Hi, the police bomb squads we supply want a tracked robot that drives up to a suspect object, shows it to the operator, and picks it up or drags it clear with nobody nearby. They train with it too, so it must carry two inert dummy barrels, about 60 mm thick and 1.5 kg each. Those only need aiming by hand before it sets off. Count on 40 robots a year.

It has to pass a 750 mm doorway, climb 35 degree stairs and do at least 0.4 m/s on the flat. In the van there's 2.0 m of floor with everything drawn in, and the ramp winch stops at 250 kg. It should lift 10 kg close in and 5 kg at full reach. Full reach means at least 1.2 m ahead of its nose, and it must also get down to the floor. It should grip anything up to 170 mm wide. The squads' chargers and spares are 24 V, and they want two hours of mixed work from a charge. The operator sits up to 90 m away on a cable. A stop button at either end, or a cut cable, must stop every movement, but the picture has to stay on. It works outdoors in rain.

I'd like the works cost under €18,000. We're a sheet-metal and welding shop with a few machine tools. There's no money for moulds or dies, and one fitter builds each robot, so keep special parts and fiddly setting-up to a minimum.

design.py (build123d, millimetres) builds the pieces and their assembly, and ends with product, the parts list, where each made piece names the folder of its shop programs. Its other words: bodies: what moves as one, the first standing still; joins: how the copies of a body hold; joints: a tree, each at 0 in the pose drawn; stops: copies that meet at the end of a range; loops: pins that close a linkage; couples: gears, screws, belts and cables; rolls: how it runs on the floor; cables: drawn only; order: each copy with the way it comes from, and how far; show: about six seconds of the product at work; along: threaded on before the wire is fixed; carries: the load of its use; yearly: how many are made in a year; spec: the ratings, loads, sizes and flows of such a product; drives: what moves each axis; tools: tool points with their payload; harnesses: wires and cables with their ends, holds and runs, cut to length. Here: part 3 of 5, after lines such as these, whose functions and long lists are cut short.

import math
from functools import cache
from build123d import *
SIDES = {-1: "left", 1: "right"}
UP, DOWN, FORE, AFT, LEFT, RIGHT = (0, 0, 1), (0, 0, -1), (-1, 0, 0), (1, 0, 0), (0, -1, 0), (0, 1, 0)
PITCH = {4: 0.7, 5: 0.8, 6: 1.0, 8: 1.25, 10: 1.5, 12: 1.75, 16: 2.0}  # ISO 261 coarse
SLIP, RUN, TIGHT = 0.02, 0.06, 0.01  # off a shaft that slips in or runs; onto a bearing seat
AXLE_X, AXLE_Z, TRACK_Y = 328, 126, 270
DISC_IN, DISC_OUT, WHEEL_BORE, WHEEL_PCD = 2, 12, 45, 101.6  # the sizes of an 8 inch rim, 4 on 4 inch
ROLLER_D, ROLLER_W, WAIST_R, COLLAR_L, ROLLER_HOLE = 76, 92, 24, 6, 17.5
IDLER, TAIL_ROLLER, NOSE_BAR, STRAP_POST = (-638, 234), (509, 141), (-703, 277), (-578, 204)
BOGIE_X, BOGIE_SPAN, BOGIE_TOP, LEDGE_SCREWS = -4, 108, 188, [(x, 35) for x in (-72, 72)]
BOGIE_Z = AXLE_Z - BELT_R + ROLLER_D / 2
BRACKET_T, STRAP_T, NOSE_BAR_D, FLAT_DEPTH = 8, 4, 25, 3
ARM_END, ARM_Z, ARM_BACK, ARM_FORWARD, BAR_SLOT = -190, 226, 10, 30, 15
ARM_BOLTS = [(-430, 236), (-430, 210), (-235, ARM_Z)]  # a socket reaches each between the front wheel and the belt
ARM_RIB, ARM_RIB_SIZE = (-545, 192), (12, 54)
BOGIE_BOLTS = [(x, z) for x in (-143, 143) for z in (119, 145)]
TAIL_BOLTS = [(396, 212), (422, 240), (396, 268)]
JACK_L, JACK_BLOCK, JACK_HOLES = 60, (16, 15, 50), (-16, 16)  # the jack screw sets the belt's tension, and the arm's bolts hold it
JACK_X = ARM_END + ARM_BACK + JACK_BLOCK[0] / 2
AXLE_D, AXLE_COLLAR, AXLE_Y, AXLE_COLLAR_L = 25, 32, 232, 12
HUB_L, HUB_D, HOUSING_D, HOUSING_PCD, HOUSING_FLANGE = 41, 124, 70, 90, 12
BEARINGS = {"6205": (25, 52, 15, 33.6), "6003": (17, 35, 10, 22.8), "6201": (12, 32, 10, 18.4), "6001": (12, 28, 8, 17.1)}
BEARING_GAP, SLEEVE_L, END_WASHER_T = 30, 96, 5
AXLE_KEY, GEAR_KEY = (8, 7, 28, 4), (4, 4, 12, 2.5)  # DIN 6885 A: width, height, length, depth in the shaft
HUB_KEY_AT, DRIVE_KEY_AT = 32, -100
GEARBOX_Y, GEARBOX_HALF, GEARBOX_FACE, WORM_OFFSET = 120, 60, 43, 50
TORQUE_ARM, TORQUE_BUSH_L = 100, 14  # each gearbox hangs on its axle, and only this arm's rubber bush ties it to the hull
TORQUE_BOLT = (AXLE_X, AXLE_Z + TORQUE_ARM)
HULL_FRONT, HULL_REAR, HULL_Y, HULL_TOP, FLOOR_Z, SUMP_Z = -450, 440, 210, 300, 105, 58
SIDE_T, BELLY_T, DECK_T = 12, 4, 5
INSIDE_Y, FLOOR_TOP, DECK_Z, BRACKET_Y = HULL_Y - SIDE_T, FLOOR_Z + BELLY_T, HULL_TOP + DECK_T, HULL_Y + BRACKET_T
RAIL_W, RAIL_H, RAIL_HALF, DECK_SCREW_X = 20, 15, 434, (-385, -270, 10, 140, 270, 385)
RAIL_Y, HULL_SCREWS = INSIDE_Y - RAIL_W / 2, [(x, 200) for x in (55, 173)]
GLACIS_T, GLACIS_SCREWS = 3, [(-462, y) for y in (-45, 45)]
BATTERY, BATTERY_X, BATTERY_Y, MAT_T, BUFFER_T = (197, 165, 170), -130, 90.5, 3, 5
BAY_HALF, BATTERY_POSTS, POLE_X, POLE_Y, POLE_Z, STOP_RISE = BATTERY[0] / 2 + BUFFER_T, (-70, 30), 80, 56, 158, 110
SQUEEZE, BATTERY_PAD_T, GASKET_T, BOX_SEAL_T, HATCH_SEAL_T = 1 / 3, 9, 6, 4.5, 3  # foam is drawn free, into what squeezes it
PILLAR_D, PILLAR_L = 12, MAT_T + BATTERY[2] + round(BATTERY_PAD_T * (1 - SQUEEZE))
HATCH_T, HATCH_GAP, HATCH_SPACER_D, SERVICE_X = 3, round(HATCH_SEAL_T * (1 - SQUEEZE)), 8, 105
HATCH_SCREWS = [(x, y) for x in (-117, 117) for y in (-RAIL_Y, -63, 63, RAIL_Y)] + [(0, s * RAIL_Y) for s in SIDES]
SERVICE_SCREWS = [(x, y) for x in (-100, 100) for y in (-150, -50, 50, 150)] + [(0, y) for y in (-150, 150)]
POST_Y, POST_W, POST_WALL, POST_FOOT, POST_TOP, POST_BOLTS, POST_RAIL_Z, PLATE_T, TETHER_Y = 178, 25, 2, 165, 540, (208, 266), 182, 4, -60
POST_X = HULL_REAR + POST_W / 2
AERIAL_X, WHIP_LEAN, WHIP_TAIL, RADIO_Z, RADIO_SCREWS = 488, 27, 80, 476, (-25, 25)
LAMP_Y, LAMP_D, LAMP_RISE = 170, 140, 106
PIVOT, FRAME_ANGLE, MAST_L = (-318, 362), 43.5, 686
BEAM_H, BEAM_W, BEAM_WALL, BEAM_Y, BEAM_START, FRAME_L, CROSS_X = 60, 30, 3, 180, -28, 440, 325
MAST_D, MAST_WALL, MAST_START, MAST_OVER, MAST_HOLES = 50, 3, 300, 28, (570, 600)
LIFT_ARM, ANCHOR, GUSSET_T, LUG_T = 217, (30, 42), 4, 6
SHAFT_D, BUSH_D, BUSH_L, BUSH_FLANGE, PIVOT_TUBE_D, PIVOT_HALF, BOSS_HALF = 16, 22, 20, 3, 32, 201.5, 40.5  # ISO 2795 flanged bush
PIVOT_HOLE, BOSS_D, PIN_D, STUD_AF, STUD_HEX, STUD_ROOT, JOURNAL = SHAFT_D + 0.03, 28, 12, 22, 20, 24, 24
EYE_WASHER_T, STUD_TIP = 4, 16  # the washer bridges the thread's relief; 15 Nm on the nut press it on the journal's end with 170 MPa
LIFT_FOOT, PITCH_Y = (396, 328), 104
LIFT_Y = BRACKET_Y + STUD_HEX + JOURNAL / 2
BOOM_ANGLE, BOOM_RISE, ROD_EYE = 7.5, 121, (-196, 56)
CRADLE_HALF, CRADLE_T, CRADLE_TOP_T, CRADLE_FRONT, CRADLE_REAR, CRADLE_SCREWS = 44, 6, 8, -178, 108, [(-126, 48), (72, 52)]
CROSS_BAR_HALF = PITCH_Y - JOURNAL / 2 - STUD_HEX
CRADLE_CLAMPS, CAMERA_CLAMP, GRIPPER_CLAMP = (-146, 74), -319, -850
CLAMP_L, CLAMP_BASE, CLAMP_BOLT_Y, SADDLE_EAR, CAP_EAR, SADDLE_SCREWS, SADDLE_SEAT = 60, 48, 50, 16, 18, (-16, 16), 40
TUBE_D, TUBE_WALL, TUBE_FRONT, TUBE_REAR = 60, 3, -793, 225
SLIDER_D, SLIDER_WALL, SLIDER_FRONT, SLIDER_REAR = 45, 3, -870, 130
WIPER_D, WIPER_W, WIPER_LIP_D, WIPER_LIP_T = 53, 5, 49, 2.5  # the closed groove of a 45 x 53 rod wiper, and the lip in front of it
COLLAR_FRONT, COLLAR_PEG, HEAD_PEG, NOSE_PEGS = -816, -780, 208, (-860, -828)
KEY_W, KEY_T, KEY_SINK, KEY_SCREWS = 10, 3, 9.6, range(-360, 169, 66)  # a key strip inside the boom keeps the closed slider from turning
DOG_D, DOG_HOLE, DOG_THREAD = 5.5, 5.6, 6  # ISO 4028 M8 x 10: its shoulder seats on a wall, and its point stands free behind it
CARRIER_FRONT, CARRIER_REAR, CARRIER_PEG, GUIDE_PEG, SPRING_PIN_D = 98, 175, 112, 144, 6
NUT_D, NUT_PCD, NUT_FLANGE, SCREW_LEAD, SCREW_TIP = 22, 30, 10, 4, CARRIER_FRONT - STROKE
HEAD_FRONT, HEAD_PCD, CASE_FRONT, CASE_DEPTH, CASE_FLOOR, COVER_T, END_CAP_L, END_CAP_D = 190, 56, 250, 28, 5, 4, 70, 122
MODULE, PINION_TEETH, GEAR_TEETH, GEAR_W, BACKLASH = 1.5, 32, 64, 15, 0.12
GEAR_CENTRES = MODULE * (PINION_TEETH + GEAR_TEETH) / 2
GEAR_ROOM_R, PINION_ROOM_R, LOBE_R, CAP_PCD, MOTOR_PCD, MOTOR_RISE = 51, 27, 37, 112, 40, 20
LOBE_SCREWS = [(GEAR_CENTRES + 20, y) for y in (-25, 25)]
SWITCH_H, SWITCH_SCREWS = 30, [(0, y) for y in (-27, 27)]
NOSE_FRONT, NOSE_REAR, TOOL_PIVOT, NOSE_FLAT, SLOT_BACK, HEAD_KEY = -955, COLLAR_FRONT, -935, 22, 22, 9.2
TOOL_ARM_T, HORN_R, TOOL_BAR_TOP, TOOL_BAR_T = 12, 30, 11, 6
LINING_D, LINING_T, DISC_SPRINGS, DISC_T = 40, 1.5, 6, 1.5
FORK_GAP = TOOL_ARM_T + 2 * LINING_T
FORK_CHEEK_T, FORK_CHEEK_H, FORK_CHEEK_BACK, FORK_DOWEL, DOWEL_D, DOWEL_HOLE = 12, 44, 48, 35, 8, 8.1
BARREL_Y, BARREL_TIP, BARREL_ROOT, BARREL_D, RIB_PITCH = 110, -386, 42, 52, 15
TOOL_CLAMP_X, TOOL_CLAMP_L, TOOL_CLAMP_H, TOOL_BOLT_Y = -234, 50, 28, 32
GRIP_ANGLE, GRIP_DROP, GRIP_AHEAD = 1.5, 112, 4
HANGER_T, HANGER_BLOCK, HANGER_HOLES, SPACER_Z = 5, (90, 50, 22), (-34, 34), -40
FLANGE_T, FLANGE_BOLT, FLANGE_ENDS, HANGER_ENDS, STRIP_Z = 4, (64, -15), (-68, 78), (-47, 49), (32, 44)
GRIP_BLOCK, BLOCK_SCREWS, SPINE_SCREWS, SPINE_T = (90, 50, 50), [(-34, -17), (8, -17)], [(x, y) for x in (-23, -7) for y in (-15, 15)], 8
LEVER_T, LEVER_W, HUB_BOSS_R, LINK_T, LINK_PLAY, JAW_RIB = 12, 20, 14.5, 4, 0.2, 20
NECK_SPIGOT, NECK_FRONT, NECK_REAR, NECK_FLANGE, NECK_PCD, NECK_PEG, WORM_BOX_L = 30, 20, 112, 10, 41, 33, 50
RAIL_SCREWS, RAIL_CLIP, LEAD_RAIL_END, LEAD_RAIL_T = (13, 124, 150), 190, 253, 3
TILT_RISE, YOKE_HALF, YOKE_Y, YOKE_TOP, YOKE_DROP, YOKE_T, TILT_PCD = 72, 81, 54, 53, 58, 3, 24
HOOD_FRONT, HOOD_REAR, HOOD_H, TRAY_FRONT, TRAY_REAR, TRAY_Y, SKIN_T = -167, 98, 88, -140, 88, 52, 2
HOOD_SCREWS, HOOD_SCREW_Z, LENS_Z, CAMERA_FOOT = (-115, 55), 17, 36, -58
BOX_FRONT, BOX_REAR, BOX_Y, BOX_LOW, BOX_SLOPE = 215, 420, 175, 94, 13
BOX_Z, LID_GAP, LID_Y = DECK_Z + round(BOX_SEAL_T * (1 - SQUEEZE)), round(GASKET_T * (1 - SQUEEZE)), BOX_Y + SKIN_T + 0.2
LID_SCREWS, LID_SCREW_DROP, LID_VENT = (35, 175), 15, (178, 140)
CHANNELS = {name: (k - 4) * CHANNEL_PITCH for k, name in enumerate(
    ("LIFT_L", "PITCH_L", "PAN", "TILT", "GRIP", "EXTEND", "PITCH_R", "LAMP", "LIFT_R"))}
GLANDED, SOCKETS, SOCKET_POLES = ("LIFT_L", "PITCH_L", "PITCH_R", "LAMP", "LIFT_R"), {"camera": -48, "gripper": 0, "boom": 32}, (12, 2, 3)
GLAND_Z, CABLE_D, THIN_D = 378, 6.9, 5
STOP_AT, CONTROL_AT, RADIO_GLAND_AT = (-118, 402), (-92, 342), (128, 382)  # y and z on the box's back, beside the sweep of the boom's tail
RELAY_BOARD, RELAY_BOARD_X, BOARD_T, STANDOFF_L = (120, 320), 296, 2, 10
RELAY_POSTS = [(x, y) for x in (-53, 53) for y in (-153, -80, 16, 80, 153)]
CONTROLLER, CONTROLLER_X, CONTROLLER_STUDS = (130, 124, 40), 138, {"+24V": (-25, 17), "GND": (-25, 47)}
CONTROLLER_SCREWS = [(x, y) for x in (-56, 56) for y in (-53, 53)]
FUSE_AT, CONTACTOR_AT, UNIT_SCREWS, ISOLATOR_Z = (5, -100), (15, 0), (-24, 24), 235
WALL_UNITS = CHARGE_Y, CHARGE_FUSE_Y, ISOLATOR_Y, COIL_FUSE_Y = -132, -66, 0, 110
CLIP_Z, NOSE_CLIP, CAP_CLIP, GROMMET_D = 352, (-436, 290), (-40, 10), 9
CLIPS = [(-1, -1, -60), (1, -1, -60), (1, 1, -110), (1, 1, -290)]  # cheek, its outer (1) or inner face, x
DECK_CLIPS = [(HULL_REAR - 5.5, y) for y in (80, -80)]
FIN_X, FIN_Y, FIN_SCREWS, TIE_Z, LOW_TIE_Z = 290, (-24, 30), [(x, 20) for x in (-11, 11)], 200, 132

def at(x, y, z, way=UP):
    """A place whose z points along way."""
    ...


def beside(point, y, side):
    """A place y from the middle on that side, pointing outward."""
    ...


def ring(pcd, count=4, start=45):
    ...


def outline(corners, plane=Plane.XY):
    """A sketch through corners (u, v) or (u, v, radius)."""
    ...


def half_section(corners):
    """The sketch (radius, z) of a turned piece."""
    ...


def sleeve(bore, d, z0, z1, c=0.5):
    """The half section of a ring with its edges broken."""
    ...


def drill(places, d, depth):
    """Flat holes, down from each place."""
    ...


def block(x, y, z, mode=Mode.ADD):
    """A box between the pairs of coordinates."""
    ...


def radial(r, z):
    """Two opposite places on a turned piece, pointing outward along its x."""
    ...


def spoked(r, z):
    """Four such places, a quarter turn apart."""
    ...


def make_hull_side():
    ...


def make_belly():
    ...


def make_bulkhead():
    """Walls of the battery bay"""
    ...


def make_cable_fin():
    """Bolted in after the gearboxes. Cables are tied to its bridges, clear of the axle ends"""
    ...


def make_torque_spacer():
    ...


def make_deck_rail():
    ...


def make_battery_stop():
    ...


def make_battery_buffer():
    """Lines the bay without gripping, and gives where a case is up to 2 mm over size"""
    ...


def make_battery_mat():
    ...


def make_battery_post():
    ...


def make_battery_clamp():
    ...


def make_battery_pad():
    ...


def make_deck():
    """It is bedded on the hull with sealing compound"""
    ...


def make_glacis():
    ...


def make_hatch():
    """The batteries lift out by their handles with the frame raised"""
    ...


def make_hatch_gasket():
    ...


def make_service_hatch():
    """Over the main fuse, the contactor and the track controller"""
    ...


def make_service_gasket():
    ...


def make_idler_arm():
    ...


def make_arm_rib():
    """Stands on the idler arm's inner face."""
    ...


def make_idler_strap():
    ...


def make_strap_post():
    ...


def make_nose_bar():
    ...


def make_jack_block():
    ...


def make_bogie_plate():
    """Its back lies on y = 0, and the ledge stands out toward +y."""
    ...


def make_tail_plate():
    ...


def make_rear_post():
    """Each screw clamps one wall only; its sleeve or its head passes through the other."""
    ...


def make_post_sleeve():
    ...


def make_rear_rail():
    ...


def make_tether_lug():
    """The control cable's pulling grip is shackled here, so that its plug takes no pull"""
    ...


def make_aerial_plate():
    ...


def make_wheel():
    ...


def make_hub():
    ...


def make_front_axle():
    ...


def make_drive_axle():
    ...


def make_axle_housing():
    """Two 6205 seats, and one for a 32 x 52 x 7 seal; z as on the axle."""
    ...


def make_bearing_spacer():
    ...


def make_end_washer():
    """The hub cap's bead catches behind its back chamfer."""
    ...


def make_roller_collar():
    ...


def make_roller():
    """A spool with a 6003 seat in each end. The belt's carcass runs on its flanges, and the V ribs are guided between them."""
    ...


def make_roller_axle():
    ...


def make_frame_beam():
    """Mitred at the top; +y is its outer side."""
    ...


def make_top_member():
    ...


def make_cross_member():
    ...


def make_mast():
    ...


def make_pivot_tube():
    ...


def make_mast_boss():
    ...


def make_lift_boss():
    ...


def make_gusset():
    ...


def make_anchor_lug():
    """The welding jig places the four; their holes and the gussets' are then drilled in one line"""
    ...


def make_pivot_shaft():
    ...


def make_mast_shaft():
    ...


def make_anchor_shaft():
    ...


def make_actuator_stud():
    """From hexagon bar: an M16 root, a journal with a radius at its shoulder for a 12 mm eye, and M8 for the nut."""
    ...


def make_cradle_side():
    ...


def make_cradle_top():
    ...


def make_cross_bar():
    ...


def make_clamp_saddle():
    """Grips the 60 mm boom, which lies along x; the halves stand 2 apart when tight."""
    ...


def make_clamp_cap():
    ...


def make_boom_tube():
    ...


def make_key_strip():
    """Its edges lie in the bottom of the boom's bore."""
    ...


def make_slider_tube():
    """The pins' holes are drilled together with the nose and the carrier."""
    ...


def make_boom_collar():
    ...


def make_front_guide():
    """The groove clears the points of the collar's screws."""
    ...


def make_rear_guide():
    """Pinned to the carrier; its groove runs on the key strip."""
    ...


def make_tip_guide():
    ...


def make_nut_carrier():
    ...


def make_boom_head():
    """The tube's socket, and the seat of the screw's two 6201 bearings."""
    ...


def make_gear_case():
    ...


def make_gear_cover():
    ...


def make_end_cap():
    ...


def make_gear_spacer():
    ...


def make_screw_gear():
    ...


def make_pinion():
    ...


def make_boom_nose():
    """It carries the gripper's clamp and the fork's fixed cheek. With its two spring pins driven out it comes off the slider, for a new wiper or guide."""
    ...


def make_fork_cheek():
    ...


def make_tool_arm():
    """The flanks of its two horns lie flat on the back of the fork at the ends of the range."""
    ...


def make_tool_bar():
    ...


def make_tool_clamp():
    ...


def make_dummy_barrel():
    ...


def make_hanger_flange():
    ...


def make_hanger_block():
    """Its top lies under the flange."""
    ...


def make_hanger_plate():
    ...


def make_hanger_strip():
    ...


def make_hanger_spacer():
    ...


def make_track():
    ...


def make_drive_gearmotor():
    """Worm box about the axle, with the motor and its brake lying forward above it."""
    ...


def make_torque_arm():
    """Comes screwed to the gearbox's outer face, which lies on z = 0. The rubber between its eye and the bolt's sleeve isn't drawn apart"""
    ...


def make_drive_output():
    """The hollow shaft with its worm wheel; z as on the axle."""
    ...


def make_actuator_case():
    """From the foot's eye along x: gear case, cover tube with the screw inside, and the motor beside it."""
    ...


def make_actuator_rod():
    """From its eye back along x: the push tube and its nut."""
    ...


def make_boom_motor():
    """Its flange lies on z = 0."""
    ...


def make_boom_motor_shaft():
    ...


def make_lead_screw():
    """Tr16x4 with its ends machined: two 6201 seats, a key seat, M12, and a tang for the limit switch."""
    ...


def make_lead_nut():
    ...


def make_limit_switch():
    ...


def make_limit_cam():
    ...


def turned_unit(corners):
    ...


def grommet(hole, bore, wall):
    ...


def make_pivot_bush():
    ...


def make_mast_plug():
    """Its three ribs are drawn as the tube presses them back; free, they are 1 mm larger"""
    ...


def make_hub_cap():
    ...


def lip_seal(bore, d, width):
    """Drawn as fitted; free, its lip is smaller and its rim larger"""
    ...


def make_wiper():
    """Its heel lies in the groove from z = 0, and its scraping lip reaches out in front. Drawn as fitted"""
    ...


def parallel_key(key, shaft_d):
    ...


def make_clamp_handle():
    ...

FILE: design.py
def make_clamp_lever():
    """Its handle lies along x; lifted, it can be set to any angle."""
    with BuildPart() as lever:
        revolve(half_section([(0, 0), (10, 0), (10, 12), (12, 12), (11, 36, 4), (0, 36)]), Axis.Z)
        lean = Pos(0, 0, 27) * Rot(0, 70, 0)
        revolve(lean * half_section([(0, 0), (5.5, 0), (8, 76, 6), (0, 76)]), lean.z_axis)
        drill([at(0, 0, 0, DOWN)], 12, 18)
    return lever.part


def spring_pin(length):
    """ISO 8752, drawn as fitted, with its slit shut"""
    with BuildPart() as pin:
        revolve(sleeve(SPRING_PIN_D - 2.4, SPRING_PIN_D + 0.04, -length, 0, 0.4), Axis.Z)
    return pin.part


# ---------------------------------------------------------------- standard parts

ACROSS_FLATS = {4: 7, 5: 8, 6: 10, 8: 13, 10: 16, 12: 18, 16: 24}
HEX_HEADS = {6: 4, 8: 5.3, 10: 6.4, 12: 7.5}
NUT_HEIGHTS = {4: 3.2, 5: 4.7, 8: 6.8, 10: 8.4, 12: 10.8, 16: 14.8}
CAP_HEADS = {4: (7, 3), 5: (8.5, 4), 6: (10, 5), 8: (13, 6), 10: (16, 8)}  # across, key
BUTTON_HEADS = {4: (7.6, 2.5), 5: (9.5, 3), 6: (10.5, 4), 6.35: (11.1, 4), 8: (14, 5)}
WASHERS = {8: (8.4, 16, 1.6), 10: (10.5, 20, 2)}
CLIP_SIZES = {6: (12, 0.7)}


def hexagon(flats, bore=0, z=0):
    with BuildSketch(Plane.XY.offset(z)) as shape:
        RegularPolygon(flats / 2, 6, major_radius=False)
        if bore:
            Circle(bore / 2, mode=Mode.SUBTRACT)
    return shape.sketch


def screw(kind, d, length):
    r = d / 2
    shank = [(0, -length), (r - 0.5, -length), (r, 0.5 - length)]
    with BuildPart() as part:
        if kind == "ISO4017":
            revolve(half_section([*shank, (r, 0), (0, 0)]), Axis.Z)
            extrude(hexagon(ACROSS_FLATS[d]), HEX_HEADS[d])
        elif kind == "ISO4762":
            revolve(half_section([*shank, (r, 0), (CAP_HEADS[d][0] / 2, 0), (CAP_HEADS[d][0] / 2, 0.9 * d), (CAP_HEADS[d][0] / 2 - 0.1 * d, d), (0, d)]), Axis.Z)
            extrude(hexagon(CAP_HEADS[d][1], z=d), -0.55 * d, mode=Mode.SUBTRACT)
        elif kind == "ISO7380":
            head = BUTTON_HEADS[d][0] / 2
            revolve(half_section([*shank, (r, 0), (head, 0), (head, 0.1 * d), (0.78 * head, 0.36 * d), (0.45 * head, 0.55 * d), (0, 0.55 * d)]), Axis.Z)
            extrude(hexagon(BUTTON_HEADS[d][1], z=0.55 * d), -0.33 * d, mode=Mode.SUBTRACT)
        elif kind == "ISO10642":
            revolve(half_section([*shank, (r, -0.62 * d), (1.12 * d, 0), (0, 0)]), Axis.Z)
            extrude(hexagon(BUTTON_HEADS[d][1]), -0.4 * d, mode=Mode.SUBTRACT)
        elif kind == "ROD":
            revolve(half_section([*shank, (r, 0), (0, 0)]), Axis.Z)
        else:
            dog = [(0, -length), (DOG_D / 2, -length), (DOG_D / 2, 4 - length), (r, 4 - length)]
            revolve(half_section([*(dog if kind == "ISO4028" else shank), (r, 0), (0, 0)]), Axis.Z)
            extrude(hexagon(r), -3, mode=Mode.SUBTRACT)
    return part.part


def plain_nut(d, flats, height):
    with BuildPart() as part:
        extrude(hexagon(flats, d), height)
        revolve(half_section([(0, 0), (flats / 2, 0), (0.6 * flats, 0.08 * flats), (0.6 * flats, height - 0.08 * flats), (flats / 2, height), (0, height)]), Axis.Z, mode=Mode.INTERSECT)
    return part.part


def nut(kind, d):
    with BuildPart() as part:
        if kind == "DIN315":
            revolve(half_section([(0, 0), (d, 0), (0.8 * d, 1.3 * d), (0, 1.3 * d)]), Axis.Z)
            for s in SIDES:
                extrude(outline([(s * 0.7 * d, 0.3 * d), (s * 1.9 * d, 1.2 * d), (s * 2.5 * d, 2.3 * d), (s * 1.7 * d, 2.6 * d), (s * 0.7 * d, 1.3 * d)], Plane.XZ), 0.2 * d, both=True)
            Hole(d / 2)
        elif kind == "CLINCH":
            revolve(half_section([(2, -0.9), (2.7, -0.9), (2.7, 0), (3.95, 0), (3.95, 2), (2, 2)]), Axis.Z)
        else:
            flats, height = ACROSS_FLATS[d], d / 2 if kind == "ISO4035" else NUT_HEIGHTS[d]
            add(plain_nut(d, flats, height))
            if kind == "ISO10511":
                top = height + max(0.3 * d, 1.8)
                revolve(half_section([(d / 2, height), (0.47 * flats, height), (0.4 * flats, top), (d / 2, top)]), Axis.Z)
    return part.part


def washer(bore, d, t):
    return turned_unit([(bore / 2, 0), (d / 2, 0), (d / 2, t), (bore / 2, t)])


def dowel(d, length):
    r = d / 2
    return turned_unit([(0, 0), (r - 0.4, 0), (r, 1.5), (r, length - 1.5), (r - 0.4, length), (0, length)])


def e_clip(groove):
    d, t = CLIP_SIZES[groove]
    with BuildPart() as clip:
        add(washer(groove, d, t))
        block((0, d), (-0.42 * groove, 0.42 * groove), (0, t), Mode.SUBTRACT)
    return clip.part


def bearing_ring(number, outer):
    bore, d, width, shoulder = BEARINGS[number]
    with BuildPart() as part:
        revolve(sleeve(shoulder + 0.6, d, 0, width, 0.3) if outer else sleeve(bore, shoulder, 0, width, 0.3), Axis.Z)
    return part.part


@cache
def standard_part(name):
    """The part that a name such as ISO4762 M8x25 stands for."""
    kind, size = name.split()
    d, *length = (int(v) for v in size.lstrip("M").split("x"))
    if kind == "ISO7089":
        return washer(*WASHERS[d])
    if kind == "DIN6799":
        return e_clip(d)
    if kind == "STANDOFF":
        return washer(d, 7.1, *length)
    return screw(kind, d, *length) if length else nut(kind, d)


# ---------------------------------------------------------------- where the links stand

def point(place, x=0, y=0, z=0):
    return [round(v, 4) for v in (place * Pos(x, y, z)).position]


def heading(place, x=0, y=0, z=1):
    return [round(v, 7) for v in (place * Pos(x, y, z)).position - place.position]


def aimed(a, b, y):
    """At the point a (x, z), with x toward b."""
    return Pos(a[0], y, a[1]) * Rot(0, -math.degrees(math.atan2(b[1] - a[1], b[0] - a[0])), 0)


BEARING_SPAN = BEARING_GAP + 2 * BEARINGS["6205"][2]
GUSSET_Y, STRAP_Y = BEAM_Y + BEAM_W / 2 + GUSSET_T, TRACK_Y + ROLLER_W / 2 + COLLAR_L + STRAP_T
TUBE_BORE, SLIDER_BORE = TUBE_D - 2 * TUBE_WALL, SLIDER_D - 2 * SLIDER_WALL
KEY_BED = math.sqrt(TUBE_BORE ** 2 - KEY_W ** 2) / 2
KEY_GROOVE, GROOVE_FLOOR = KEY_W + 0.2, round(KEY_BED - KEY_T - 0.5)
GEAR_KEY_AT = COLLAR_L + GEAR_W / 2 - 0.5
CAP_SCREWS = ring(CAP_PCD, 5, 0)[1:]  # none on the side of the pinion
CAP_OUTLET = Rot(0, 0, -50) * at(END_CAP_D / 2 - 2, 0, 54, AFT)
FLOOR_SCREWS = ring(HEAD_PCD) + [(GEAR_CENTRES + x, y) for x, y in ring(MOTOR_PCD)]
SPINE_Z, LINK_Z = GRIP_BLOCK[2] / 2 + SPINE_T, LEVER_T / 2 + LINK_PLAY + LINK_T
LID_L = (BOX_REAR - BOX_FRONT) / math.cos(math.radians(BOX_SLOPE))
OVER = Rot(180, 0, 0)

FRAME = Pos(PIVOT[0], 0, PIVOT[1]) * Rot(0, -FRAME_ANGLE, 0)
CRADLE = Pos(*point(FRAME, MAST_L)) * Rot(0, BOOM_ANGLE, 0)
BOOM = CRADLE * at(0, 0, BOOM_RISE, AFT)
GEAR_CASE = BOOM * Pos(0, 0, CASE_FRONT) * Rot(0, 0, MOTOR_RISE)
BOOM_MOTOR = GEAR_CASE * Pos(GEAR_CENTRES, 0, 0)
PINION = BOOM_MOTOR * Rot(0, 0, 180 / PINION_TEETH)
COVER = GEAR_CASE * Pos(0, 0, CASE_DEPTH)
END_CAP = COVER * Pos(0, 0, COVER_T)
TOOL = Pos(*point(BOOM, z=TOOL_PIVOT))
TOOL_CLAMPS = [TOOL * Pos(TOOL_CLAMP_X, s * BARREL_Y, TOOL_BAR_TOP + TOOL_CLAMP_H) for s in SIDES]
CLAMPS = [*[("boom", CRADLE * Pos(x, 0, BOOM_RISE)) for x in CRADLE_CLAMPS], ("boom", CRADLE * Pos(CAMERA_CLAMP, 0, BOOM_RISE) * Rot(0, 180, 0)),
          ("slider", CRADLE * Pos(GRIPPER_CLAMP, 0, BOOM_RISE))]
FORK, FORK_FACE = CRADLE * Pos(TOOL_PIVOT, 0, BOOM_RISE), FORK_GAP / 2 + FORK_CHEEK_T
GRIP_SADDLE = CRADLE * Pos(GRIPPER_CLAMP, 0, BOOM_RISE - CLAMP_BASE)
HANGER = GRIP_SADDLE * Pos(0, 0, -FLANGE_T)
GRIPPER = GRIP_SADDLE * Rot(0, GRIP_ANGLE - BOOM_ANGLE, 0) * Pos(-GRIP_AHEAD, 0, -GRIP_DROP)
GRIP_AXIS = GRIPPER * at(0, 0, 0, AFT)
JAWS = {"left": GRIPPER * OVER, "right": GRIPPER}
PAN = CRADLE * Pos(CAMERA_CLAMP, 0, BOOM_RISE + CLAMP_BASE)
TILT = Pos(*point(PAN, z=TILT_RISE))
TRAY = TILT * Pos(0, 0, YOKE_TOP)
BOX_RIM = Pos(BOX_FRONT, 0, BOX_LOW) * Rot(0, -BOX_SLOPE, 0)
LID = Pos(0, 0, BOX_Z) * BOX_RIM
LAMP = Pos(NOSE_BAR[0], LAMP_Y, NOSE_BAR[1] + NOSE_BAR_D / 2 - FLAT_DEPTH)
RADIO = Pos(POST_X, POST_Y - POST_W / 2, RADIO_Z)
BATTERIES = [Pos(BATTERY_X, s * BATTERY_Y, FLOOR_TOP + MAT_T) for s in SIDES]
CONTROLLER_BASE = Pos(CONTROLLER_X, 0, FLOOR_TOP)

FRONT_AXLES = [(f"{side} front wheel", beside((-AXLE_X, AXLE_Z), AXLE_Y, s)) for s, side in SIDES.items()]
DRIVE_AXLES = [(f"{side} track", beside((AXLE_X, AXLE_Z), AXLE_Y, s)) for s, side in SIDES.items()]
AXLES = FRONT_AXLES + DRIVE_AXLES
ROLLER_SPOTS = {"idler": IDLER, "front roller": (BOGIE_X - BOGIE_SPAN, BOGIE_Z), "rear roller": (BOGIE_X + BOGIE_SPAN, BOGIE_Z), "tail roller": TAIL_ROLLER}
ROLLERS = [(f"{side} {name}", beside(spot, TRACK_Y, s)) for name, spot in ROLLER_SPOTS.items() for s, side in SIDES.items()]

LIFT_EYE, PITCH_FOOT, PITCH_EYE = (point(place, x, 0, z)[::2] for place, (x, z) in ((FRAME, (LIFT_ARM, 0)), (FRAME, ANCHOR), (CRADLE, ROD_EYE)))
ACTUATORS = {  # name: place of its foot, length between the eyes, the link that carries it, the link that it moves
    **{f"{side} lift": (aimed(LIFT_FOOT, LIFT_EYE, s * LIFT_Y) * OVER, math.dist(LIFT_FOOT, LIFT_EYE), "hull", "frame") for s, side in SIDES.items()},
    **{f"{side} pitch": (aimed(PITCH_FOOT, PITCH_EYE, s * PITCH_Y) * OVER, math.dist(PITCH_FOOT, PITCH_EYE), "frame", "boom") for s, side in SIDES.items()}}
STUDS = [(body, beside(spot, y, s)) for body, spot, y in (("hull", LIFT_FOOT, BRACKET_Y), ("frame", LIFT_EYE, BRACKET_Y), ("boom", PITCH_EYE, CROSS_BAR_HALF)) for s in SIDES]
SHAFT_ENDS = [(body, beside(spot, y, s)) for body, spot, y in (("hull", PIVOT, HULL_Y), ("boom", point(CRADLE)[::2], CRADLE_HALF + CRADLE_T), ("frame", PITCH_FOOT, GUSSET_Y)) for s in SIDES]
COVER_SCREWS = [(BATTERY_X + x, y) for x, y in HATCH_SCREWS] + [(SERVICE_X + x, y) for x, y in SERVICE_SCREWS]
FIN_PLACES = [at(FIN_X + x, y + dy, SUMP_Z, DOWN) for y in FIN_Y for x, dy in FIN_SCREWS]
UNIT_PLACES = [*[at(x, y + dy, FLOOR_Z, DOWN) for x, y in (FUSE_AT, CONTACTOR_AT) for dy in UNIT_SCREWS], *[at(CONTROLLER_X + x, y, FLOOR_Z, DOWN) for x, y in CONTROLLER_SCREWS],
               *[at(HULL_REAR, y + dy, ISOLATOR_Z, AFT) for y in WALL_UNITS for dy in UNIT_SCREWS]]
STANDOFFS = [at(RELAY_BOARD_X + x, y, BOX_Z) for x, y in RELAY_POSTS]
GLANDS = [*[("hull", at(BOX_FRONT, CHANNELS[c], GLAND_Z, FORE)) for c in GLANDED], ("hull", at(BOX_REAR, *RADIO_GLAND_AT, AFT))]
LEAD_SOCKETS = [("hull", at(BOX_FRONT, y, GLAND_Z, FORE)) for y in SOCKETS.values()]
CLIP_PLACES = [Location(Plane((x, s * (HULL_Y - DECK_T * (face < 0)), CLIP_Z), x_dir=(-s * face, 0, 0), z_dir=(0, s * face, 0))) for s, face, x in CLIPS]
CLIP_PLACES.append(beside(NOSE_CLIP, HULL_Y, 1) * Rot(0, 0, 180))
CAMERA_CLIP = CLAMPS[0][1] * Location(Plane((CLAMP_L / 2, *CAP_CLIP), x_dir=DOWN, z_dir=AFT))
BOOM_CLIP = CRADLE * beside(CRADLE_SCREWS[1], CRADLE_HALF + CRADLE_T, 1) * Rot(0, 0, 90)
GRIPPER_CLIP = GRIPPER * Location(Plane((RAIL_CLIP, 0, GRIP_BLOCK[2] / 2), x_dir=LEFT, z_dir=DOWN))

FEEDER_CLIPS = [Pos(x, y, DECK_Z) * Rot(0, 0, -90) for x, y in DECK_CLIPS]
SKIN_SCREWS = [*[("hull", LID * beside((x, -LID_SCREW_DROP), BOX_Y, s)) for x in LID_SCREWS for s in SIDES],
               *[("camera", TRAY * beside((x, HOOD_SCREW_Z), TRAY_Y, s)) for x in HOOD_SCREWS for s in SIDES]]

# ---------------------------------------------------------------- list of pieces

SHEET, BAR, CAST = "aluminium 5052-H32", "aluminium 6061-T6", "aluminium A356"
STEEL, S355, C45, ALLOY, STAINLESS = "mild steel S235", "structural steel S355", "steel C45", "alloy steel 42CrMo4", "stainless steel 304"  # 42CrMo4 comes quenched and tempered
BRONZE, ACETAL, RUBBER, FOAM = "phosphor bronze", "acetal (POM)", "rubber EPDM", "foam"  # the foam is closed-cell EPDM
BLUE, WHEEL_BLUE, BLACK, GREY, BRIGHT, ZINC = "#1e2f57 paint", "#1f4a96 paint", "#1b1c20 paint", "#3b4447 paint", "aluminium", "zinc steel"
PIECES, SHAPES, COPIES = {}, {}, {}


def on(body, *places):
    return [(body, place) for place in places]


def each(copies, *moves, body=None):
    """Those copies' places, moved by each of the moves, on their own body or on the one named."""
    return [(body or own, place * move) for own, place in copies for move in moves or [Pos()]]


def up(z):
    return Pos(0, 0, z)


def pair(y, x=0, z=0, base=Pos()):
    return [base * Pos(x, s * y, z) for s in SIDES]


def made(name, make, material, finish, copies, **more):
    PIECES[name] = {"folder": make.__name__.removeprefix("make_"), "material": material, "finish": finish, **more}
    SHAPES[name], COPIES[name] = make, copies


def bought(name, make, sold_as, copies, **more):
    PIECES[name] = {"bought": sold_as, **more}
    SHAPES[name], COPIES[name] = make, copies


def standard(name, sold_as, copies, **more):
    bought(name, lambda: standard_part(sold_as), sold_as, copies, finish="stainless steel", **more)


def bearing(name, number, copies, inner=None, outer=None):
    bought(f"{name} inner", lambda: bearing_ring(number, False), f"BEARING {number}", each(copies, body=inner))
    bought(f"{name} outer", lambda: bearing_ring(number, True), f"BEARING {number}", each(copies, body=outer))


def threads(places, d, length, male=False, pitch=None):
    return [{"male": male, "d": d, "pitch": pitch or PITCH[d], "from": point(p), "to": point(p, z=-length)} for p in places]


# Hull
made("Hull side", make_hull_side, SHEET, BLUE, on("hull", *pair(HULL_Y - SIDE_T / 2)))
made("Belly", make_belly, SHEET, BLUE, on("hull", Pos()))
made("Bulkhead", make_bulkhead, SHEET, BLUE, on("hull", *[Pos(BATTERY_X + s * (BAY_HALF + BELLY_T / 2), 0, FLOOR_TOP) for s in SIDES]))
made("Cable fin", make_cable_fin, SHEET, BLUE, on("hull", *[Pos(FIN_X, y) for y in FIN_Y]))
standard("Fin screw", "ISO7380 M4x16", on("hull", *FIN_PLACES))
standard("Fin nut", "ISO10511 M4", each(COPIES["Fin screw"], OVER * up(2 * BELLY_T)))
made("Deck rail", make_deck_rail, BAR, BLUE, on("hull", *pair(RAIL_Y, 0, HULL_TOP - RAIL_H / 2)))
made("Battery stop", make_battery_stop, BAR, BLUE, on("hull", *pair(RAIL_Y, BATTERY_X, FLOOR_TOP + STOP_RISE)))
made("Battery mat", make_battery_mat, RUBBER, "black rubber", on("hull", Pos(BATTERY_X, 0, FLOOR_TOP)))
made("Battery buffer", make_battery_buffer, FOAM, "black rubber", on("hull", *[beside((BATTERY_X, FLOOR_TOP + STOP_RISE), INSIDE_Y - RAIL_W, s) * OVER for s in SIDES],
     *[at(BATTERY_X + k * BAY_HALF, s * BATTERY_Y, FLOOR_TOP + STOP_RISE, (-k, 0, 0)) for k in SIDES for s in SIDES]))
made("Battery post", make_battery_post, STAINLESS, "stainless steel", on("hull", *[Pos(BATTERY_X + x, 0, FLOOR_TOP + PILLAR_L / 2) for x in BATTERY_POSTS]))
bought("Post buffer", lambda: washer(PILLAR_D - 0.4, 2 * BATTERY_Y - BATTERY[1], PILLAR_L - MAT_T - BATTERY_PAD_T), "foam rubber sleeve for 12 mm bar, 16 x 167",
       each(COPIES["Battery post"], up(MAT_T - PILLAR_L / 2)), material=FOAM, finish="black rubber", grams=2)
made("Battery clamp", make_battery_clamp, SHEET, BRIGHT, on("hull", Pos(BATTERY_X, 0, FLOOR_TOP + PILLAR_L)))
made("Battery pad", make_battery_pad, FOAM, "black rubber", each(COPIES["Battery clamp"], up(-BATTERY_PAD_T)))
standard("Battery screw", "ISO7380 M6x16", each(COPIES["Battery post"], *[turn * up(PILLAR_L / 2 + PLATE_T) for turn in (OVER, Pos())]))
made("Deck", make_deck, SHEET, BLUE, on("hull", Pos()))
standard("Deck screw", "ISO7380 M8x20", on("hull", *[at(x, s * RAIL_Y, DECK_Z) for x in DECK_SCREW_X for s in SIDES]))
made("Glacis", make_glacis, SHEET, BLUE, on("hull", up(DECK_Z)))
standard("Plate screw", "ISO7380 M5x8", on("hull", *[at(x, y, DECK_Z + GLACIS_T) for x, y in GLACIS_SCREWS]))
made("Hatch", make_hatch, SHEET, BLUE, on("hull", Pos(BATTERY_X, 0, DECK_Z + HATCH_GAP)))
made("Hatch gasket", make_hatch_gasket, FOAM, "black rubber", each(COPIES["Hatch"], up(-HATCH_SEAL_T)))
made("Service hatch", make_service_hatch, SHEET, BLUE, on("hull", Pos(SERVICE_X, 0, DECK_Z + HATCH_GAP)))
made("Service gasket", make_service_gasket, FOAM, "black rubber", each(COPIES["Service hatch"], up(-HATCH_SEAL_T)))
bought("Hatch spacer", lambda: washer(5.3, HATCH_SPACER_D, HATCH_GAP), "spacer washer 5.3 x 8 x 2", on("hull", *[Pos(x, y, DECK_Z) for x, y in COVER_SCREWS]), material=STAINLESS, grams=0.4)
standard("Hatch screw", "ISO7380 M5x10", each(COPIES["Hatch spacer"], up(HATCH_GAP + HATCH_T)))
made("Idler arm", make_idler_arm, S355, BLUE, on("hull", *pair(BRACKET_Y - BRACKET_T / 2)))
made("Arm rib", make_arm_rib, S355, BLUE, on("hull", *pair(HULL_Y - ARM_RIB_SIZE[0] / 2, *ARM_RIB)))
made("Bogie plate", make_bogie_plate, S355, BLUE, on("hull", Pos(BOGIE_X, -HULL_Y, 0) * Rot(0, 0, 180), Pos(BOGIE_X, HULL_Y, 0)))
standard("Ledge screw", "ISO7380 M6x8", each(COPIES["Bogie plate"], *[Pos(x, y, BOGIE_TOP) for x, y in LEDGE_SCREWS]))
standard("Hull screw", "ISO7380 M6x10", on("hull", *[beside(p, HULL_Y, s) for s in SIDES for p in HULL_SCREWS]))
made("Tail plate", make_tail_plate, S355, BLUE, on("hull", *pair(BRACKET_Y - BRACKET_T / 2)))
LARGE_WASHER = "large washer ISO 7093, 8.4 x 24 x 2"
bought("Slot washer", lambda: washer(8.4, 24, 2), LARGE_WASHER, on("hull", *[beside(p, BRACKET_Y, s) for s in SIDES for p in ARM_BOLTS]), material=STAINLESS, grams=6)
standard("Bracket bolt", "ISO4017 M8x20", each(COPIES["Slot washer"], up(2))
         + on("hull", *[beside(p, BRACKET_Y, s) for s in SIDES for p in (*TAIL_BOLTS, *[(BOGIE_X + x, z) for x, z in BOGIE_BOLTS])]))
made("Jack block", make_jack_block, STEEL, BLUE, on("hull", *pair(HULL_Y + JACK_BLOCK[1] / 2, JACK_X, ARM_Z)))
standard("Jack block screw", "ISO4762 M6x25", on("hull", *[beside((JACK_X, ARM_Z + z), HULL_Y + JACK_BLOCK[1], s) for s in SIDES for z in JACK_HOLES]))
bought("Jack screw", lambda: screw("ISO4762", 8, JACK_L), "socket cap screw DIN 912, M8 x 60, threaded to the head", each(COPIES["Jack block"], at(ARM_END - JACK_X + JACK_L, 0, 0, AFT)),
       material=STAINLESS, grams=26, threads=threads([Pos()], 8, JACK_L, male=True))
made("Nose bar", make_nose_bar, BAR, BLACK, on("hull", beside(NOSE_BAR, 0, 1) * Rot(0, 0, 90)))
bought("Bar washer", lambda: washer(8.4, 24, 2), LARGE_WASHER, on("hull", *[beside(NOSE_BAR, BRACKET_Y, s) for s in SIDES]), material=STAINLESS, grams=6)
standard("Bar bolt", "ISO4017 M8x25", each(COPIES["Bar washer"], up(2)))
made("Idler strap", make_idler_strap, STEEL, ZINC, on("hull", *[aimed(IDLER, STRAP_POST, s * (STRAP_Y - STRAP_T / 2)) for s in SIDES]))
made("Strap post", make_strap_post, STAINLESS, "stainless steel", on("hull", *[beside(STRAP_POST, TRACK_Y, s) for s in SIDES]))
standard("Nose bolt", "ISO4017 M8x20", on("hull", *[beside(STRAP_POST, HULL_Y, s) * OVER for s in SIDES], *[beside(STRAP_POST, STRAP_Y, s) for s in SIDES]))
made("Rear post", make_rear_post, STEEL, BLUE, on("hull", *pair(POST_Y, POST_X)))
made("Rear rail", make_rear_rail, STEEL, BLUE, on("hull", Pos(POST_X, 0, POST_RAIL_Z)))
made("Tether lug", make_tether_lug, STEEL, BLUE, on("hull", Pos(HULL_REAR + POST_W, TETHER_Y, POST_RAIL_Z)))
made("Aerial plate", make_aerial_plate, STEEL, BLUE, on("hull", *pair(POST_Y, AERIAL_X, POST_TOP)))
standard("Post bolt", "ISO4017 M8x40", on("hull", *[at(HULL_REAR + POST_W, s * POST_Y, z, AFT) for s in SIDES for z in POST_BOLTS]))
made("Post sleeve", make_post_sleeve, C45, ZINC, each(COPIES["Post bolt"], up(POST_WALL - POST_W)))
standard("Post nut", "ISO10511 M8", each(COPIES["Post bolt"], up(-POST_W - BELLY_T) * OVER))

# Running gear
made("Axle housing", make_axle_housing, BAR, BRIGHT, each(AXLES, body="hull"))
standard("Housing screw", "ISO4762 M8x25", each(AXLES, *[Pos(x, y, HULL_Y - AXLE_Y + HOUSING_FLANGE) for x, y in ring(HOUSING_PCD)], body="hull"))
bearing("Axle bearing", "6205", each(AXLES, up(-15), up(15 - BEARING_SPAN) * OVER), outer="hull")
bought("Axle seal", lambda: lip_seal(AXLE_COLLAR, 52, 7), "shaft seal 32 x 52 x 7 NBR", each(AXLES, up(1.5), body="hull"), material="rubber NBR", finish="black rubber", grams=14)
made("Bearing spacer", make_bearing_spacer, STEEL, "blackened steel", each(AXLES, up(15 - BEARING_SPAN)))
made("Front axle", make_front_axle, ALLOY, "blackened steel", FRONT_AXLES)
made("Drive axle", make_drive_axle, ALLOY, "blackened steel", DRIVE_AXLES)
bought("Axle key", lambda: parallel_key(AXLE_KEY, AXLE_D), "parallel key DIN 6885 A 8 x 7 x 28", each(AXLES, up(HUB_KEY_AT)) + each(DRIVE_AXLES, up(DRIVE_KEY_AT)), material=C45, grams=12)
made("Hub", make_hub, C45, BLUE, each(AXLES, up(AXLE_COLLAR_L)))
made("End washer", make_end_washer, C45, ZINC, each(AXLES, up(AXLE_COLLAR_L + HUB_L)) + each(FRONT_AXLES, OVER * up(BEARING_SPAN)) + each(DRIVE_AXLES, OVER * up(BEARING_SPAN + SLEEVE_L)))
standard("Axle bolt", "ISO4017 M10x20", each(COPIES["End washer"], up(END_WASHER_T)))
made("Front wheel", make_wheel, CAST, "#284468 paint", each(FRONT_AXLES, up(TRACK_Y - AXLE_Y)))
made("Drive wheel", make_wheel, CAST, WHEEL_BLUE, each(DRIVE_AXLES, up(TRACK_Y - AXLE_Y)))
standard("Wheel bolt", "ISO4017 M10x20", each(AXLES, *[Pos(x, y, TRACK_Y - AXLE_Y + DISC_OUT) for x, y in ring(WHEEL_PCD)]))
bought("Hub cap", make_hub_cap, "push-on hub cap 33 mm", each(COPIES["End washer"][:2]), material="LDPE", finish="#284468 plastic", grams=8)
GEARMOTOR = "worm gear motor 24 V 400 W 60:1, 42 rpm, 25 mm hollow shaft, with spring-applied brake of 1.5 Nm and torque arm"
bought("Drive gearmotor", make_drive_gearmotor, GEARMOTOR, on("hull", *pair(GEARBOX_Y, AXLE_X, AXLE_Z)), finish="dark grey paint", grams=10400)
bought("Drive output", make_drive_output, GEARMOTOR, DRIVE_AXLES, finish="bronze", grams=1200)
bought("Torque arm", make_torque_arm, GEARMOTOR, on("hull", *[beside((AXLE_X, AXLE_Z), GEARBOX_Y + GEARBOX_FACE, s) * Rot(0, 0, -s * 90) for s in SIDES]), material=STEEL, finish=ZINC, grams=240)
made("Torque spacer", make_torque_spacer, C45, ZINC, each(COPIES["Torque arm"], Pos(TORQUE_ARM, 0, TORQUE_BUSH_L)))
standard("Torque bolt", "ISO4017 M10x60", on("hull", *[beside(TORQUE_BOLT, HULL_Y, s) for s in SIDES]))
standard("Torque nut", "ISO10511 M10", each(COPIES["Torque arm"], Pos(TORQUE_ARM, 0, 0) * OVER))
made("Roller", make_roller, BAR, BRIGHT, ROLLERS)
bearing("Roller bearing", "6003", each(ROLLERS, up(ROLLER_W / 2 - 10), OVER * up(ROLLER_W / 2 - 10)), inner="hull")
made("Roller axle", make_roller_axle, ALLOY, ZINC, each(ROLLERS, body="hull"))
made("Roller collar", make_roller_collar, C45, ZINC, each(ROLLERS, up(ROLLER_W / 2), OVER * up(ROLLER_W / 2), body="hull"))
standard("Roller nut", "ISO10511 M16", each(ROLLERS, OVER * up(TRACK_Y - HULL_Y), body="hull"))
standard("Roller end nut", "ISO4035 M16", each(ROLLERS[:2], up(STRAP_Y - TRACK_Y), body="hull") + each(ROLLERS[2:], up(ROLLER_W / 2 + COLLAR_L), body="hull"))
bought("Track", make_track, "endless corded rubber track belt, 70 wide, 52 lugs, with two cogged V ribs of section C inside", on("hull", *pair(TRACK_Y)), material="rubber NR", finish="#5f6561 rubber", grams=3550)

# Frame, cradle and actuators
made("Frame beam", make_frame_beam, S355, BLACK, on("frame", FRAME * Pos(0, -BEAM_Y, 0) * OVER, FRAME * Pos(0, BEAM_Y, 0)))
made("Top member", make_top_member, S355, BLACK, on("frame", FRAME * Pos(FRAME_L, 0, 0) * Rot(0, 0, -90)))
made("Cross member", make_cross_member, S355, BLACK, on("frame", FRAME * Pos(CROSS_X, 0, 0) * Rot(0, 0, -90)))
made("Mast", make_mast, S355, BLACK, on("frame", FRAME))
made("Pivot tube", make_pivot_tube, S355, BLACK, on("frame", beside(PIVOT, 0, 1)))
made("Mast boss", make_mast_boss, S355, BLACK, on("frame", FRAME * beside((MAST_L, 0), 0, 1)))
made("Lift boss", make_lift_boss, S355, BLACK, STUDS[2:4], threads=threads([Pos()], 16, STUD_ROOT + 4))
made("Gusset", make_gusset, STEEL, BLACK, on("frame", *pair(GUSSET_Y - GUSSET_T / 2, base=FRAME)))
made("Anchor lug", make_anchor_lug, S355, BLACK, on("frame", *[FRAME * Pos(0, s * PITCH_Y + k * (JOURNAL + 0.5 + LUG_T) / 2, 0) for s in SIDES for k in SIDES]))
bought("Mast plug", make_mast_plug, "ribbed, domed tube plug 50 x 3", on("frame", FRAME * at(MAST_L + MAST_OVER, 0, 0, AFT)), material="LDPE", finish="black plastic", grams=14)
bought("Pivot bush", make_pivot_bush, "flanged sintered bronze bush 16 x 22 x 20, flange 28 x 3", on("frame", *[FRAME * beside((x, 0), y, s) for x, y in ((0, PIVOT_HALF), (MAST_L, BOSS_HALF)) for s in SIDES]),
       material="sintered bronze", finish="bronze", grams=28)
made("Pivot shaft", make_pivot_shaft, STAINLESS, "stainless steel", on("hull", beside(PIVOT, 0, 1)))
made("Mast shaft", make_mast_shaft, "stainless steel 420", "stainless steel", on("boom", CRADLE * beside((0, 0), 0, 1)))
made("Anchor shaft", make_anchor_shaft, STAINLESS, "stainless steel", on("frame", beside(PITCH_FOOT, 0, 1)))
bought("Shaft washer", lambda: washer(8.4, 24, 2), LARGE_WASHER, SHAFT_ENDS, material=STAINLESS, grams=6)
standard("Shaft bolt", "ISO4017 M8x16", each(SHAFT_ENDS, up(2)))
made("Actuator stud", make_actuator_stud, ALLOY, ZINC, STUDS, threads=threads([up(-4)], 16, STUD_ROOT - 4, male=True))
standard("Stud nut", "ISO4032 M16", each(STUDS[:2], OVER * up(BRACKET_T)))
bought("Eye washer", lambda: washer(8.4, 21, EYE_WASHER_T), "heavy washer DIN 7349, 8.4 x 21 x 4, 200 HV", each(STUDS, up(STUD_HEX + JOURNAL)), material=C45, finish=ZINC, grams=9)
standard("Eye nut", "ISO10511 M8", each(COPIES["Eye washer"], up(EYE_WASHER_T)))
ACTUATOR = "linear actuator 24 V 7 A, 3 kN, 300 stroke, 15 mm/s, self-locking screw, with overload clutch at 120%, and settable limit and mid-stroke switches"
bought("Actuator case", make_actuator_case, ACTUATOR, [(f"{name} case", a[0]) for name, a in ACTUATORS.items()], finish="#242e63 paint", grams=4100)
bought("Actuator rod", make_actuator_rod, ACTUATOR, [(f"{name} rod", a[0] * Pos(a[1], 0, 0)) for name, a in ACTUATORS.items()], material=STAINLESS, finish="stainless steel", grams=900)
made("Cradle side", make_cradle_side, S355, BLUE, on("boom", *pair(CRADLE_HALF + CRADLE_T / 2, base=CRADLE)))
made("Cradle top", make_cradle_top, S355, BLUE, on("boom", CRADLE * up(BOOM_RISE - CLAMP_BASE)))
standard("Cradle screw", "ISO7380 M4x6", on("boom", *[CRADLE * beside(p, CRADLE_HALF + CRADLE_T, s) for s in SIDES for p in CRADLE_SCREWS][:3]))
made("Cross bar", make_cross_bar, S355, BLUE, on("boom", beside(PITCH_EYE, 0, 1)), threads=threads([turn * up(CROSS_BAR_HALF) for turn in (Pos(), OVER)], 16, STUD_ROOT + 4))
made("Clamp saddle", make_clamp_saddle, BAR, "#565c66 paint", CLAMPS, threads=threads(pair(CLAMP_BOLT_Y, z=-1), 10, SADDLE_EAR - 1))
made("Clamp cap", make_clamp_cap, BAR, "#565c66 paint", CLAMPS)
standard("Saddle screw", "ISO4762 M8x16", each(CLAMPS[:3], *[Pos(x, 0, -SADDLE_SEAT) for x in SADDLE_SCREWS]))
standard("Flange screw", "ISO4762 M8x25", each(CLAMPS[3:], *[Pos(x, 0, -SADDLE_SEAT) for x in SADDLE_SCREWS]))
standard("Clamp screw", "ISO4762 M10x35", each(CLAMPS, Pos(0, CLAMP_BOLT_Y, CAP_EAR)))
standard("Clamp stud", "ROD M10x55", each(CLAMPS, Pos(0, -CLAMP_BOLT_Y, 55 - SADDLE_EAR)))
standard("Wing nut", "DIN315 M10", each(CLAMPS[::2], Pos(0, -CLAMP_BOLT_Y, CAP_EAR)))
bought("Clamp handle", make_clamp_handle, "two-arm wing nut M10, 130 span", each(CLAMPS[1::2], Pos(0, -CLAMP_BOLT_Y, CAP_EAR) * Rot(0, 0, -55))
       + on("tool head", *[place * Pos(0, s * TOOL_BOLT_Y, TOOL_CLAMP_H) for s, place in zip(SIDES, TOOL_CLAMPS)]), material=STAINLESS, grams=75, threads=threads([up(18)], 10, 18))

# Boom
made("Boom tube", make_boom_tube, BAR, BLACK, on("boom", BOOM))
made("Key strip", make_key_strip, STAINLESS, "stainless steel", on("boom", BOOM))
standard("Strip screw", "ISO10642 M4x6", on("boom", *[BOOM * at(0, (KEY_SINK - 2.24 * 4 - TUBE_D) / 2, z, LEFT) for z in KEY_SCREWS]))
made("Boom collar", make_boom_collar, BAR, BLACK, on("boom", BOOM))
made("Front guide", make_front_guide, ACETAL, "white plastic", on("boom", BOOM))
bought("Wiper", make_wiper, "snap-in rod wiper 45 x 53 x 5/7 NBR", on("boom", BOOM * up(COLLAR_FRONT + WIPER_LIP_T)), material="rubber NBR", finish="black rubber", grams=5)
made("Boom head", make_boom_head, BAR, BLACK, on("boom", BOOM))
made("Slider tube", make_slider_tube, STAINLESS, "stainless steel", on("slider", BOOM))
made("Nut carrier", make_nut_carrier, BAR, BRIGHT, on("slider", BOOM))
made("Rear guide", make_rear_guide, ACETAL, "white plastic", on("slider", BOOM))
made("Boom nose", make_boom_nose, BAR, BLACK, on("slider", BOOM))
bought("Carrier pin", lambda: spring_pin(10), "spring pin ISO 8752, 6 x 10", each(on("slider", BOOM), *spoked(SLIDER_D / 2 - 0.2, CARRIER_PEG)), material="spring steel", finish="blackened steel", grams=1.4)
bought("Guide pin", lambda: spring_pin(14), "spring pin ISO 8752, 6 x 14", each(on("slider", BOOM), *radial(TUBE_BORE / 2 - 1.5, GUIDE_PEG)), material="spring steel", finish="blackened steel", grams=2)
bought("Nose pin", lambda: spring_pin(55), "spring pin ISO 8752, 6 x 55", on("slider", *[BOOM * at(55 / 2, 0, z, AFT) for z in NOSE_PEGS]), material="spring steel", finish="blackened steel", grams=8)
bought("Dog screw", lambda: screw("ISO4028", 8, 10), "dog point set screw ISO 4028, M8 x 10",
       each(on("boom", BOOM), *spoked(TUBE_D / 2 + DOG_THREAD, HEAD_PEG), *spoked(TUBE_D / 2 + DOG_THREAD, COLLAR_PEG)) + each(on("slider", GRIP_AXIS), *radial((NECK_SPIGOT - RUN) / 2 + DOG_THREAD, NECK_PEG)),
       material=ALLOY, finish="blackened steel", grams=3, threads=threads([Pos()], 8, DOG_THREAD, male=True))
LEAD_SCREW = "lead screw Tr16x4 with flanged bronze nut, ends machined"
bought("Lead screw", make_lead_screw, LEAD_SCREW, on("boom screw", GEAR_CASE * up(-CASE_FRONT)), material=C45, finish="steel", grams=880,
       threads=threads([up(CASE_FRONT + 30)], 12, 10, male=True) + threads([at(0, 0, SCREW_TIP - 11.5, DOWN)], 5, 12))
bought("Lead nut", make_lead_nut, LEAD_SCREW, on("slider", BOOM * up(CARRIER_REAR)), material=BRONZE, finish="bronze", grams=140)
standard("Lead nut screw", "ISO4762 M4x20", each(COPIES["Lead nut"], *[Pos(x, y, NUT_FLANGE) for x, y in ring(NUT_PCD)]))
made("Tip guide", make_tip_guide, ACETAL, "white plastic", on("boom screw", BOOM * up(SCREW_TIP) * OVER))
bought("Small washer", lambda: washer(5.3, 15, 1.2), "large washer ISO 7093, 5.3 x 15 x 1.2", each(COPIES["Tip guide"], up(12)) + on("boom pinion", PINION * up(COLLAR_L + GEAR_W)), material=STAINLESS, grams=1.5)
standard("Shaft end screw", "ISO7380 M5x12", each(COPIES["Small washer"], up(1.2)))
bearing("Screw bearing", "6201", on("boom", GEAR_CASE * up(-20), GEAR_CASE * up(-10)), inner="boom screw")
made("Gear case", make_gear_case, BAR, BLACK, on("boom", GEAR_CASE))
standard("Case floor screw", "ISO10642 M5x16", on("boom", *[GEAR_CASE * Pos(x, y, CASE_FLOOR) for x, y in FLOOR_SCREWS]))
BOOM_GEARMOTOR = "planetary gear motor 24 V 80 W 4:1, 750 rpm"
bought("Boom motor", make_boom_motor, BOOM_GEARMOTOR, on("boom", BOOM_MOTOR), finish=BLACK, grams=1700, threads=threads([Pos(x, y) for x, y in ring(MOTOR_PCD)], 5, 13))
bought("Boom motor shaft", make_boom_motor_shaft, BOOM_GEARMOTOR, on("boom pinion", PINION), material=C45, finish="steel", grams=70, threads=threads([up(COLLAR_L + GEAR_W - 0.5)], 5, 12))
made("Gear spacer", make_gear_spacer, C45, ZINC, on("boom screw", GEAR_CASE))
made("Screw gear", make_screw_gear, C45, "steel", on("boom screw", GEAR_CASE * up(COLLAR_L)))
made("Pinion", make_pinion, ALLOY, "steel", on("boom pinion", PINION * up(COLLAR_L)))
bought("Gear key", lambda: parallel_key(GEAR_KEY, PIN_D), "parallel key DIN 6885 A 4 x 4 x 12", each(on("boom screw", GEAR_CASE) + on("boom pinion", PINION), up(GEAR_KEY_AT)), material=C45, grams=1.5)
standard("Gear nut", "ISO4035 M12", on("boom screw", GEAR_CASE * up(COLLAR_L + GEAR_W)))
made("Gear cover", make_gear_cover, SHEET, BLACK, on("boom", COVER))
LIMIT_SWITCH = "geared rotary limit switch 150:1, two cams, 10 A, with bypass diodes"
bought("Limit switch", make_limit_switch, LIMIT_SWITCH, on("boom", END_CAP), finish="yellow plastic", grams=160, threads=threads([at(x, y, 0, DOWN) for x, y in SWITCH_SCREWS], 4, 10))
bought("Limit cam", make_limit_cam, LIMIT_SWITCH, on("boom screw", END_CAP), finish="white plastic", grams=10)
standard("Cover screw", "ISO7380 M4x12", on("boom", *[COVER * at(x, y, 0, DOWN) for x, y in SWITCH_SCREWS], *[END_CAP * Pos(x, y) for x, y in LOBE_SCREWS]))
made("End cap", make_end_cap, BAR, BLACK, on("boom", END_CAP))
bought("Grommet", lambda: grommet(GROMMET_D, 5.1, 8.3), "cable grommet 9 x 5", on("boom", END_CAP * CAP_OUTLET), material=RUBBER, finish="black rubber", grams=1)
standard("End cap screw", "ISO4762 M4x40", on("boom", *[GEAR_CASE * at(x, y, 0, DOWN) for x, y in CAP_SCREWS]))

# Tool head
made("Tool arm", make_tool_arm, S355, GREY, on("tool head", TOOL))
bought("Friction washer", lambda: washer(12.5, LINING_D, LINING_T), "friction washer of moulded brake lining, 12.5 x 40 x 1.5", on("tool head", *[TOOL * beside((0, 0), TOOL_ARM_T / 2, s) for s in SIDES]),
       material="bakelite", finish="dark grey plastic", grams=3)
made("Tool bar", make_tool_bar, S355, GREY, on("tool head", TOOL * Pos(TOOL_CLAMP_X, 0, TOOL_BAR_TOP)))
made("Tool clamp", make_tool_clamp, BAR, BRIGHT, each(on("tool head", *TOOL_CLAMPS), OVER, Pos()))
made("Dummy barrel", make_dummy_barrel, BAR, BRIGHT, each(on("tool head", *TOOL_CLAMPS), at(BARREL_TIP - TOOL_CLAMP_X, 0, 0, AFT)))
standard("Tool bolt", "ISO4017 M10x80", each(on("tool head", *TOOL_CLAMPS), *[at(0, s * TOOL_BOLT_Y, -TOOL_CLAMP_H - TOOL_BAR_T, DOWN) for s in SIDES]))
standard("Tool nut", "DIN315 M10", on("tool head", *[place * Pos(0, -s * TOOL_BOLT_Y, TOOL_CLAMP_H) for s, place in zip(SIDES, TOOL_CLAMPS)]))
made("Fork cheek", make_fork_cheek, BAR, BLACK, on("slider", FORK * Pos(0, FORK_CHEEK_T / 2 - FORK_FACE, 0)))
bought("Cheek dowel", lambda: dowel(DOWEL_D, 32), "ISO2338 8x32", on("slider", FORK * beside((FORK_DOWEL, 0), FORK_FACE, -1) * OVER), finish="stainless steel")
standard("Fork bolt", "ISO4017 M12x65", on("slider", FORK * beside((0, 0), NOSE_FLAT, 1) * Rot(0, 0, 30)))

bought("Fork washer", lambda: washer(12.2, 25, DISC_T), "Belleville washer DIN 2093 A 25 x 12.2 x 1.5",  # drawn pressed flat
       on("slider", *[FORK * beside((0, 0), FORK_FACE + k * DISC_T, -1) for k in range(DISC_SPRINGS)]), material="spring steel", finish="blackened steel", grams=4.4)
bought("Fork nut", make_clamp_lever, "adjustable clamp lever M12, 78 long", on("slider", FORK * beside((0, 0), FORK_FACE + DISC_SPRINGS * DISC_T, -1)), material=STAINLESS, grams=180,
       threads=threads([OVER], 12, 18))

# Gripper
made("Hanger flange", make_hanger_flange, SHEET, BRIGHT, on("slider", HANGER))
standard("Flange bolt", "ISO4017 M8x30", on("slider", HANGER * Pos(*FLANGE_BOLT, FLANGE_T)))
standard("Flange nut", "ISO10511 M8", on("slider", HANGER * Pos(*FLANGE_BOLT) * OVER))
made("Hanger block", make_hanger_block, BAR, BRIGHT, on("slider", HANGER))
made("Hanger plate", make_hanger_plate, SHEET, "#2f5386 paint", on("slider", *pair((GRIP_BLOCK[1] + HANGER_T) / 2, base=GRIPPER)))
made("Hanger strip", make_hanger_strip, SHEET, "#2f5386 paint", on("slider", *pair((GRIP_BLOCK[1] + SKIN_T) / 2 + HANGER_T, base=GRIPPER)))
made("Hanger spacer", make_hanger_spacer, STAINLESS, "stainless steel", on("slider", *[GRIPPER * beside((x, SPACER_Z), 0, 1) for x in HANGER_HOLES]))
standard("Hanger bolt", "ISO4017 M6x16", on("slider", *[HANGER * beside((x, -HANGER_BLOCK[2] / 2), GRIP_BLOCK[1] / 2 + HANGER_T, s) for s in SIDES for x in HANGER_HOLES]))
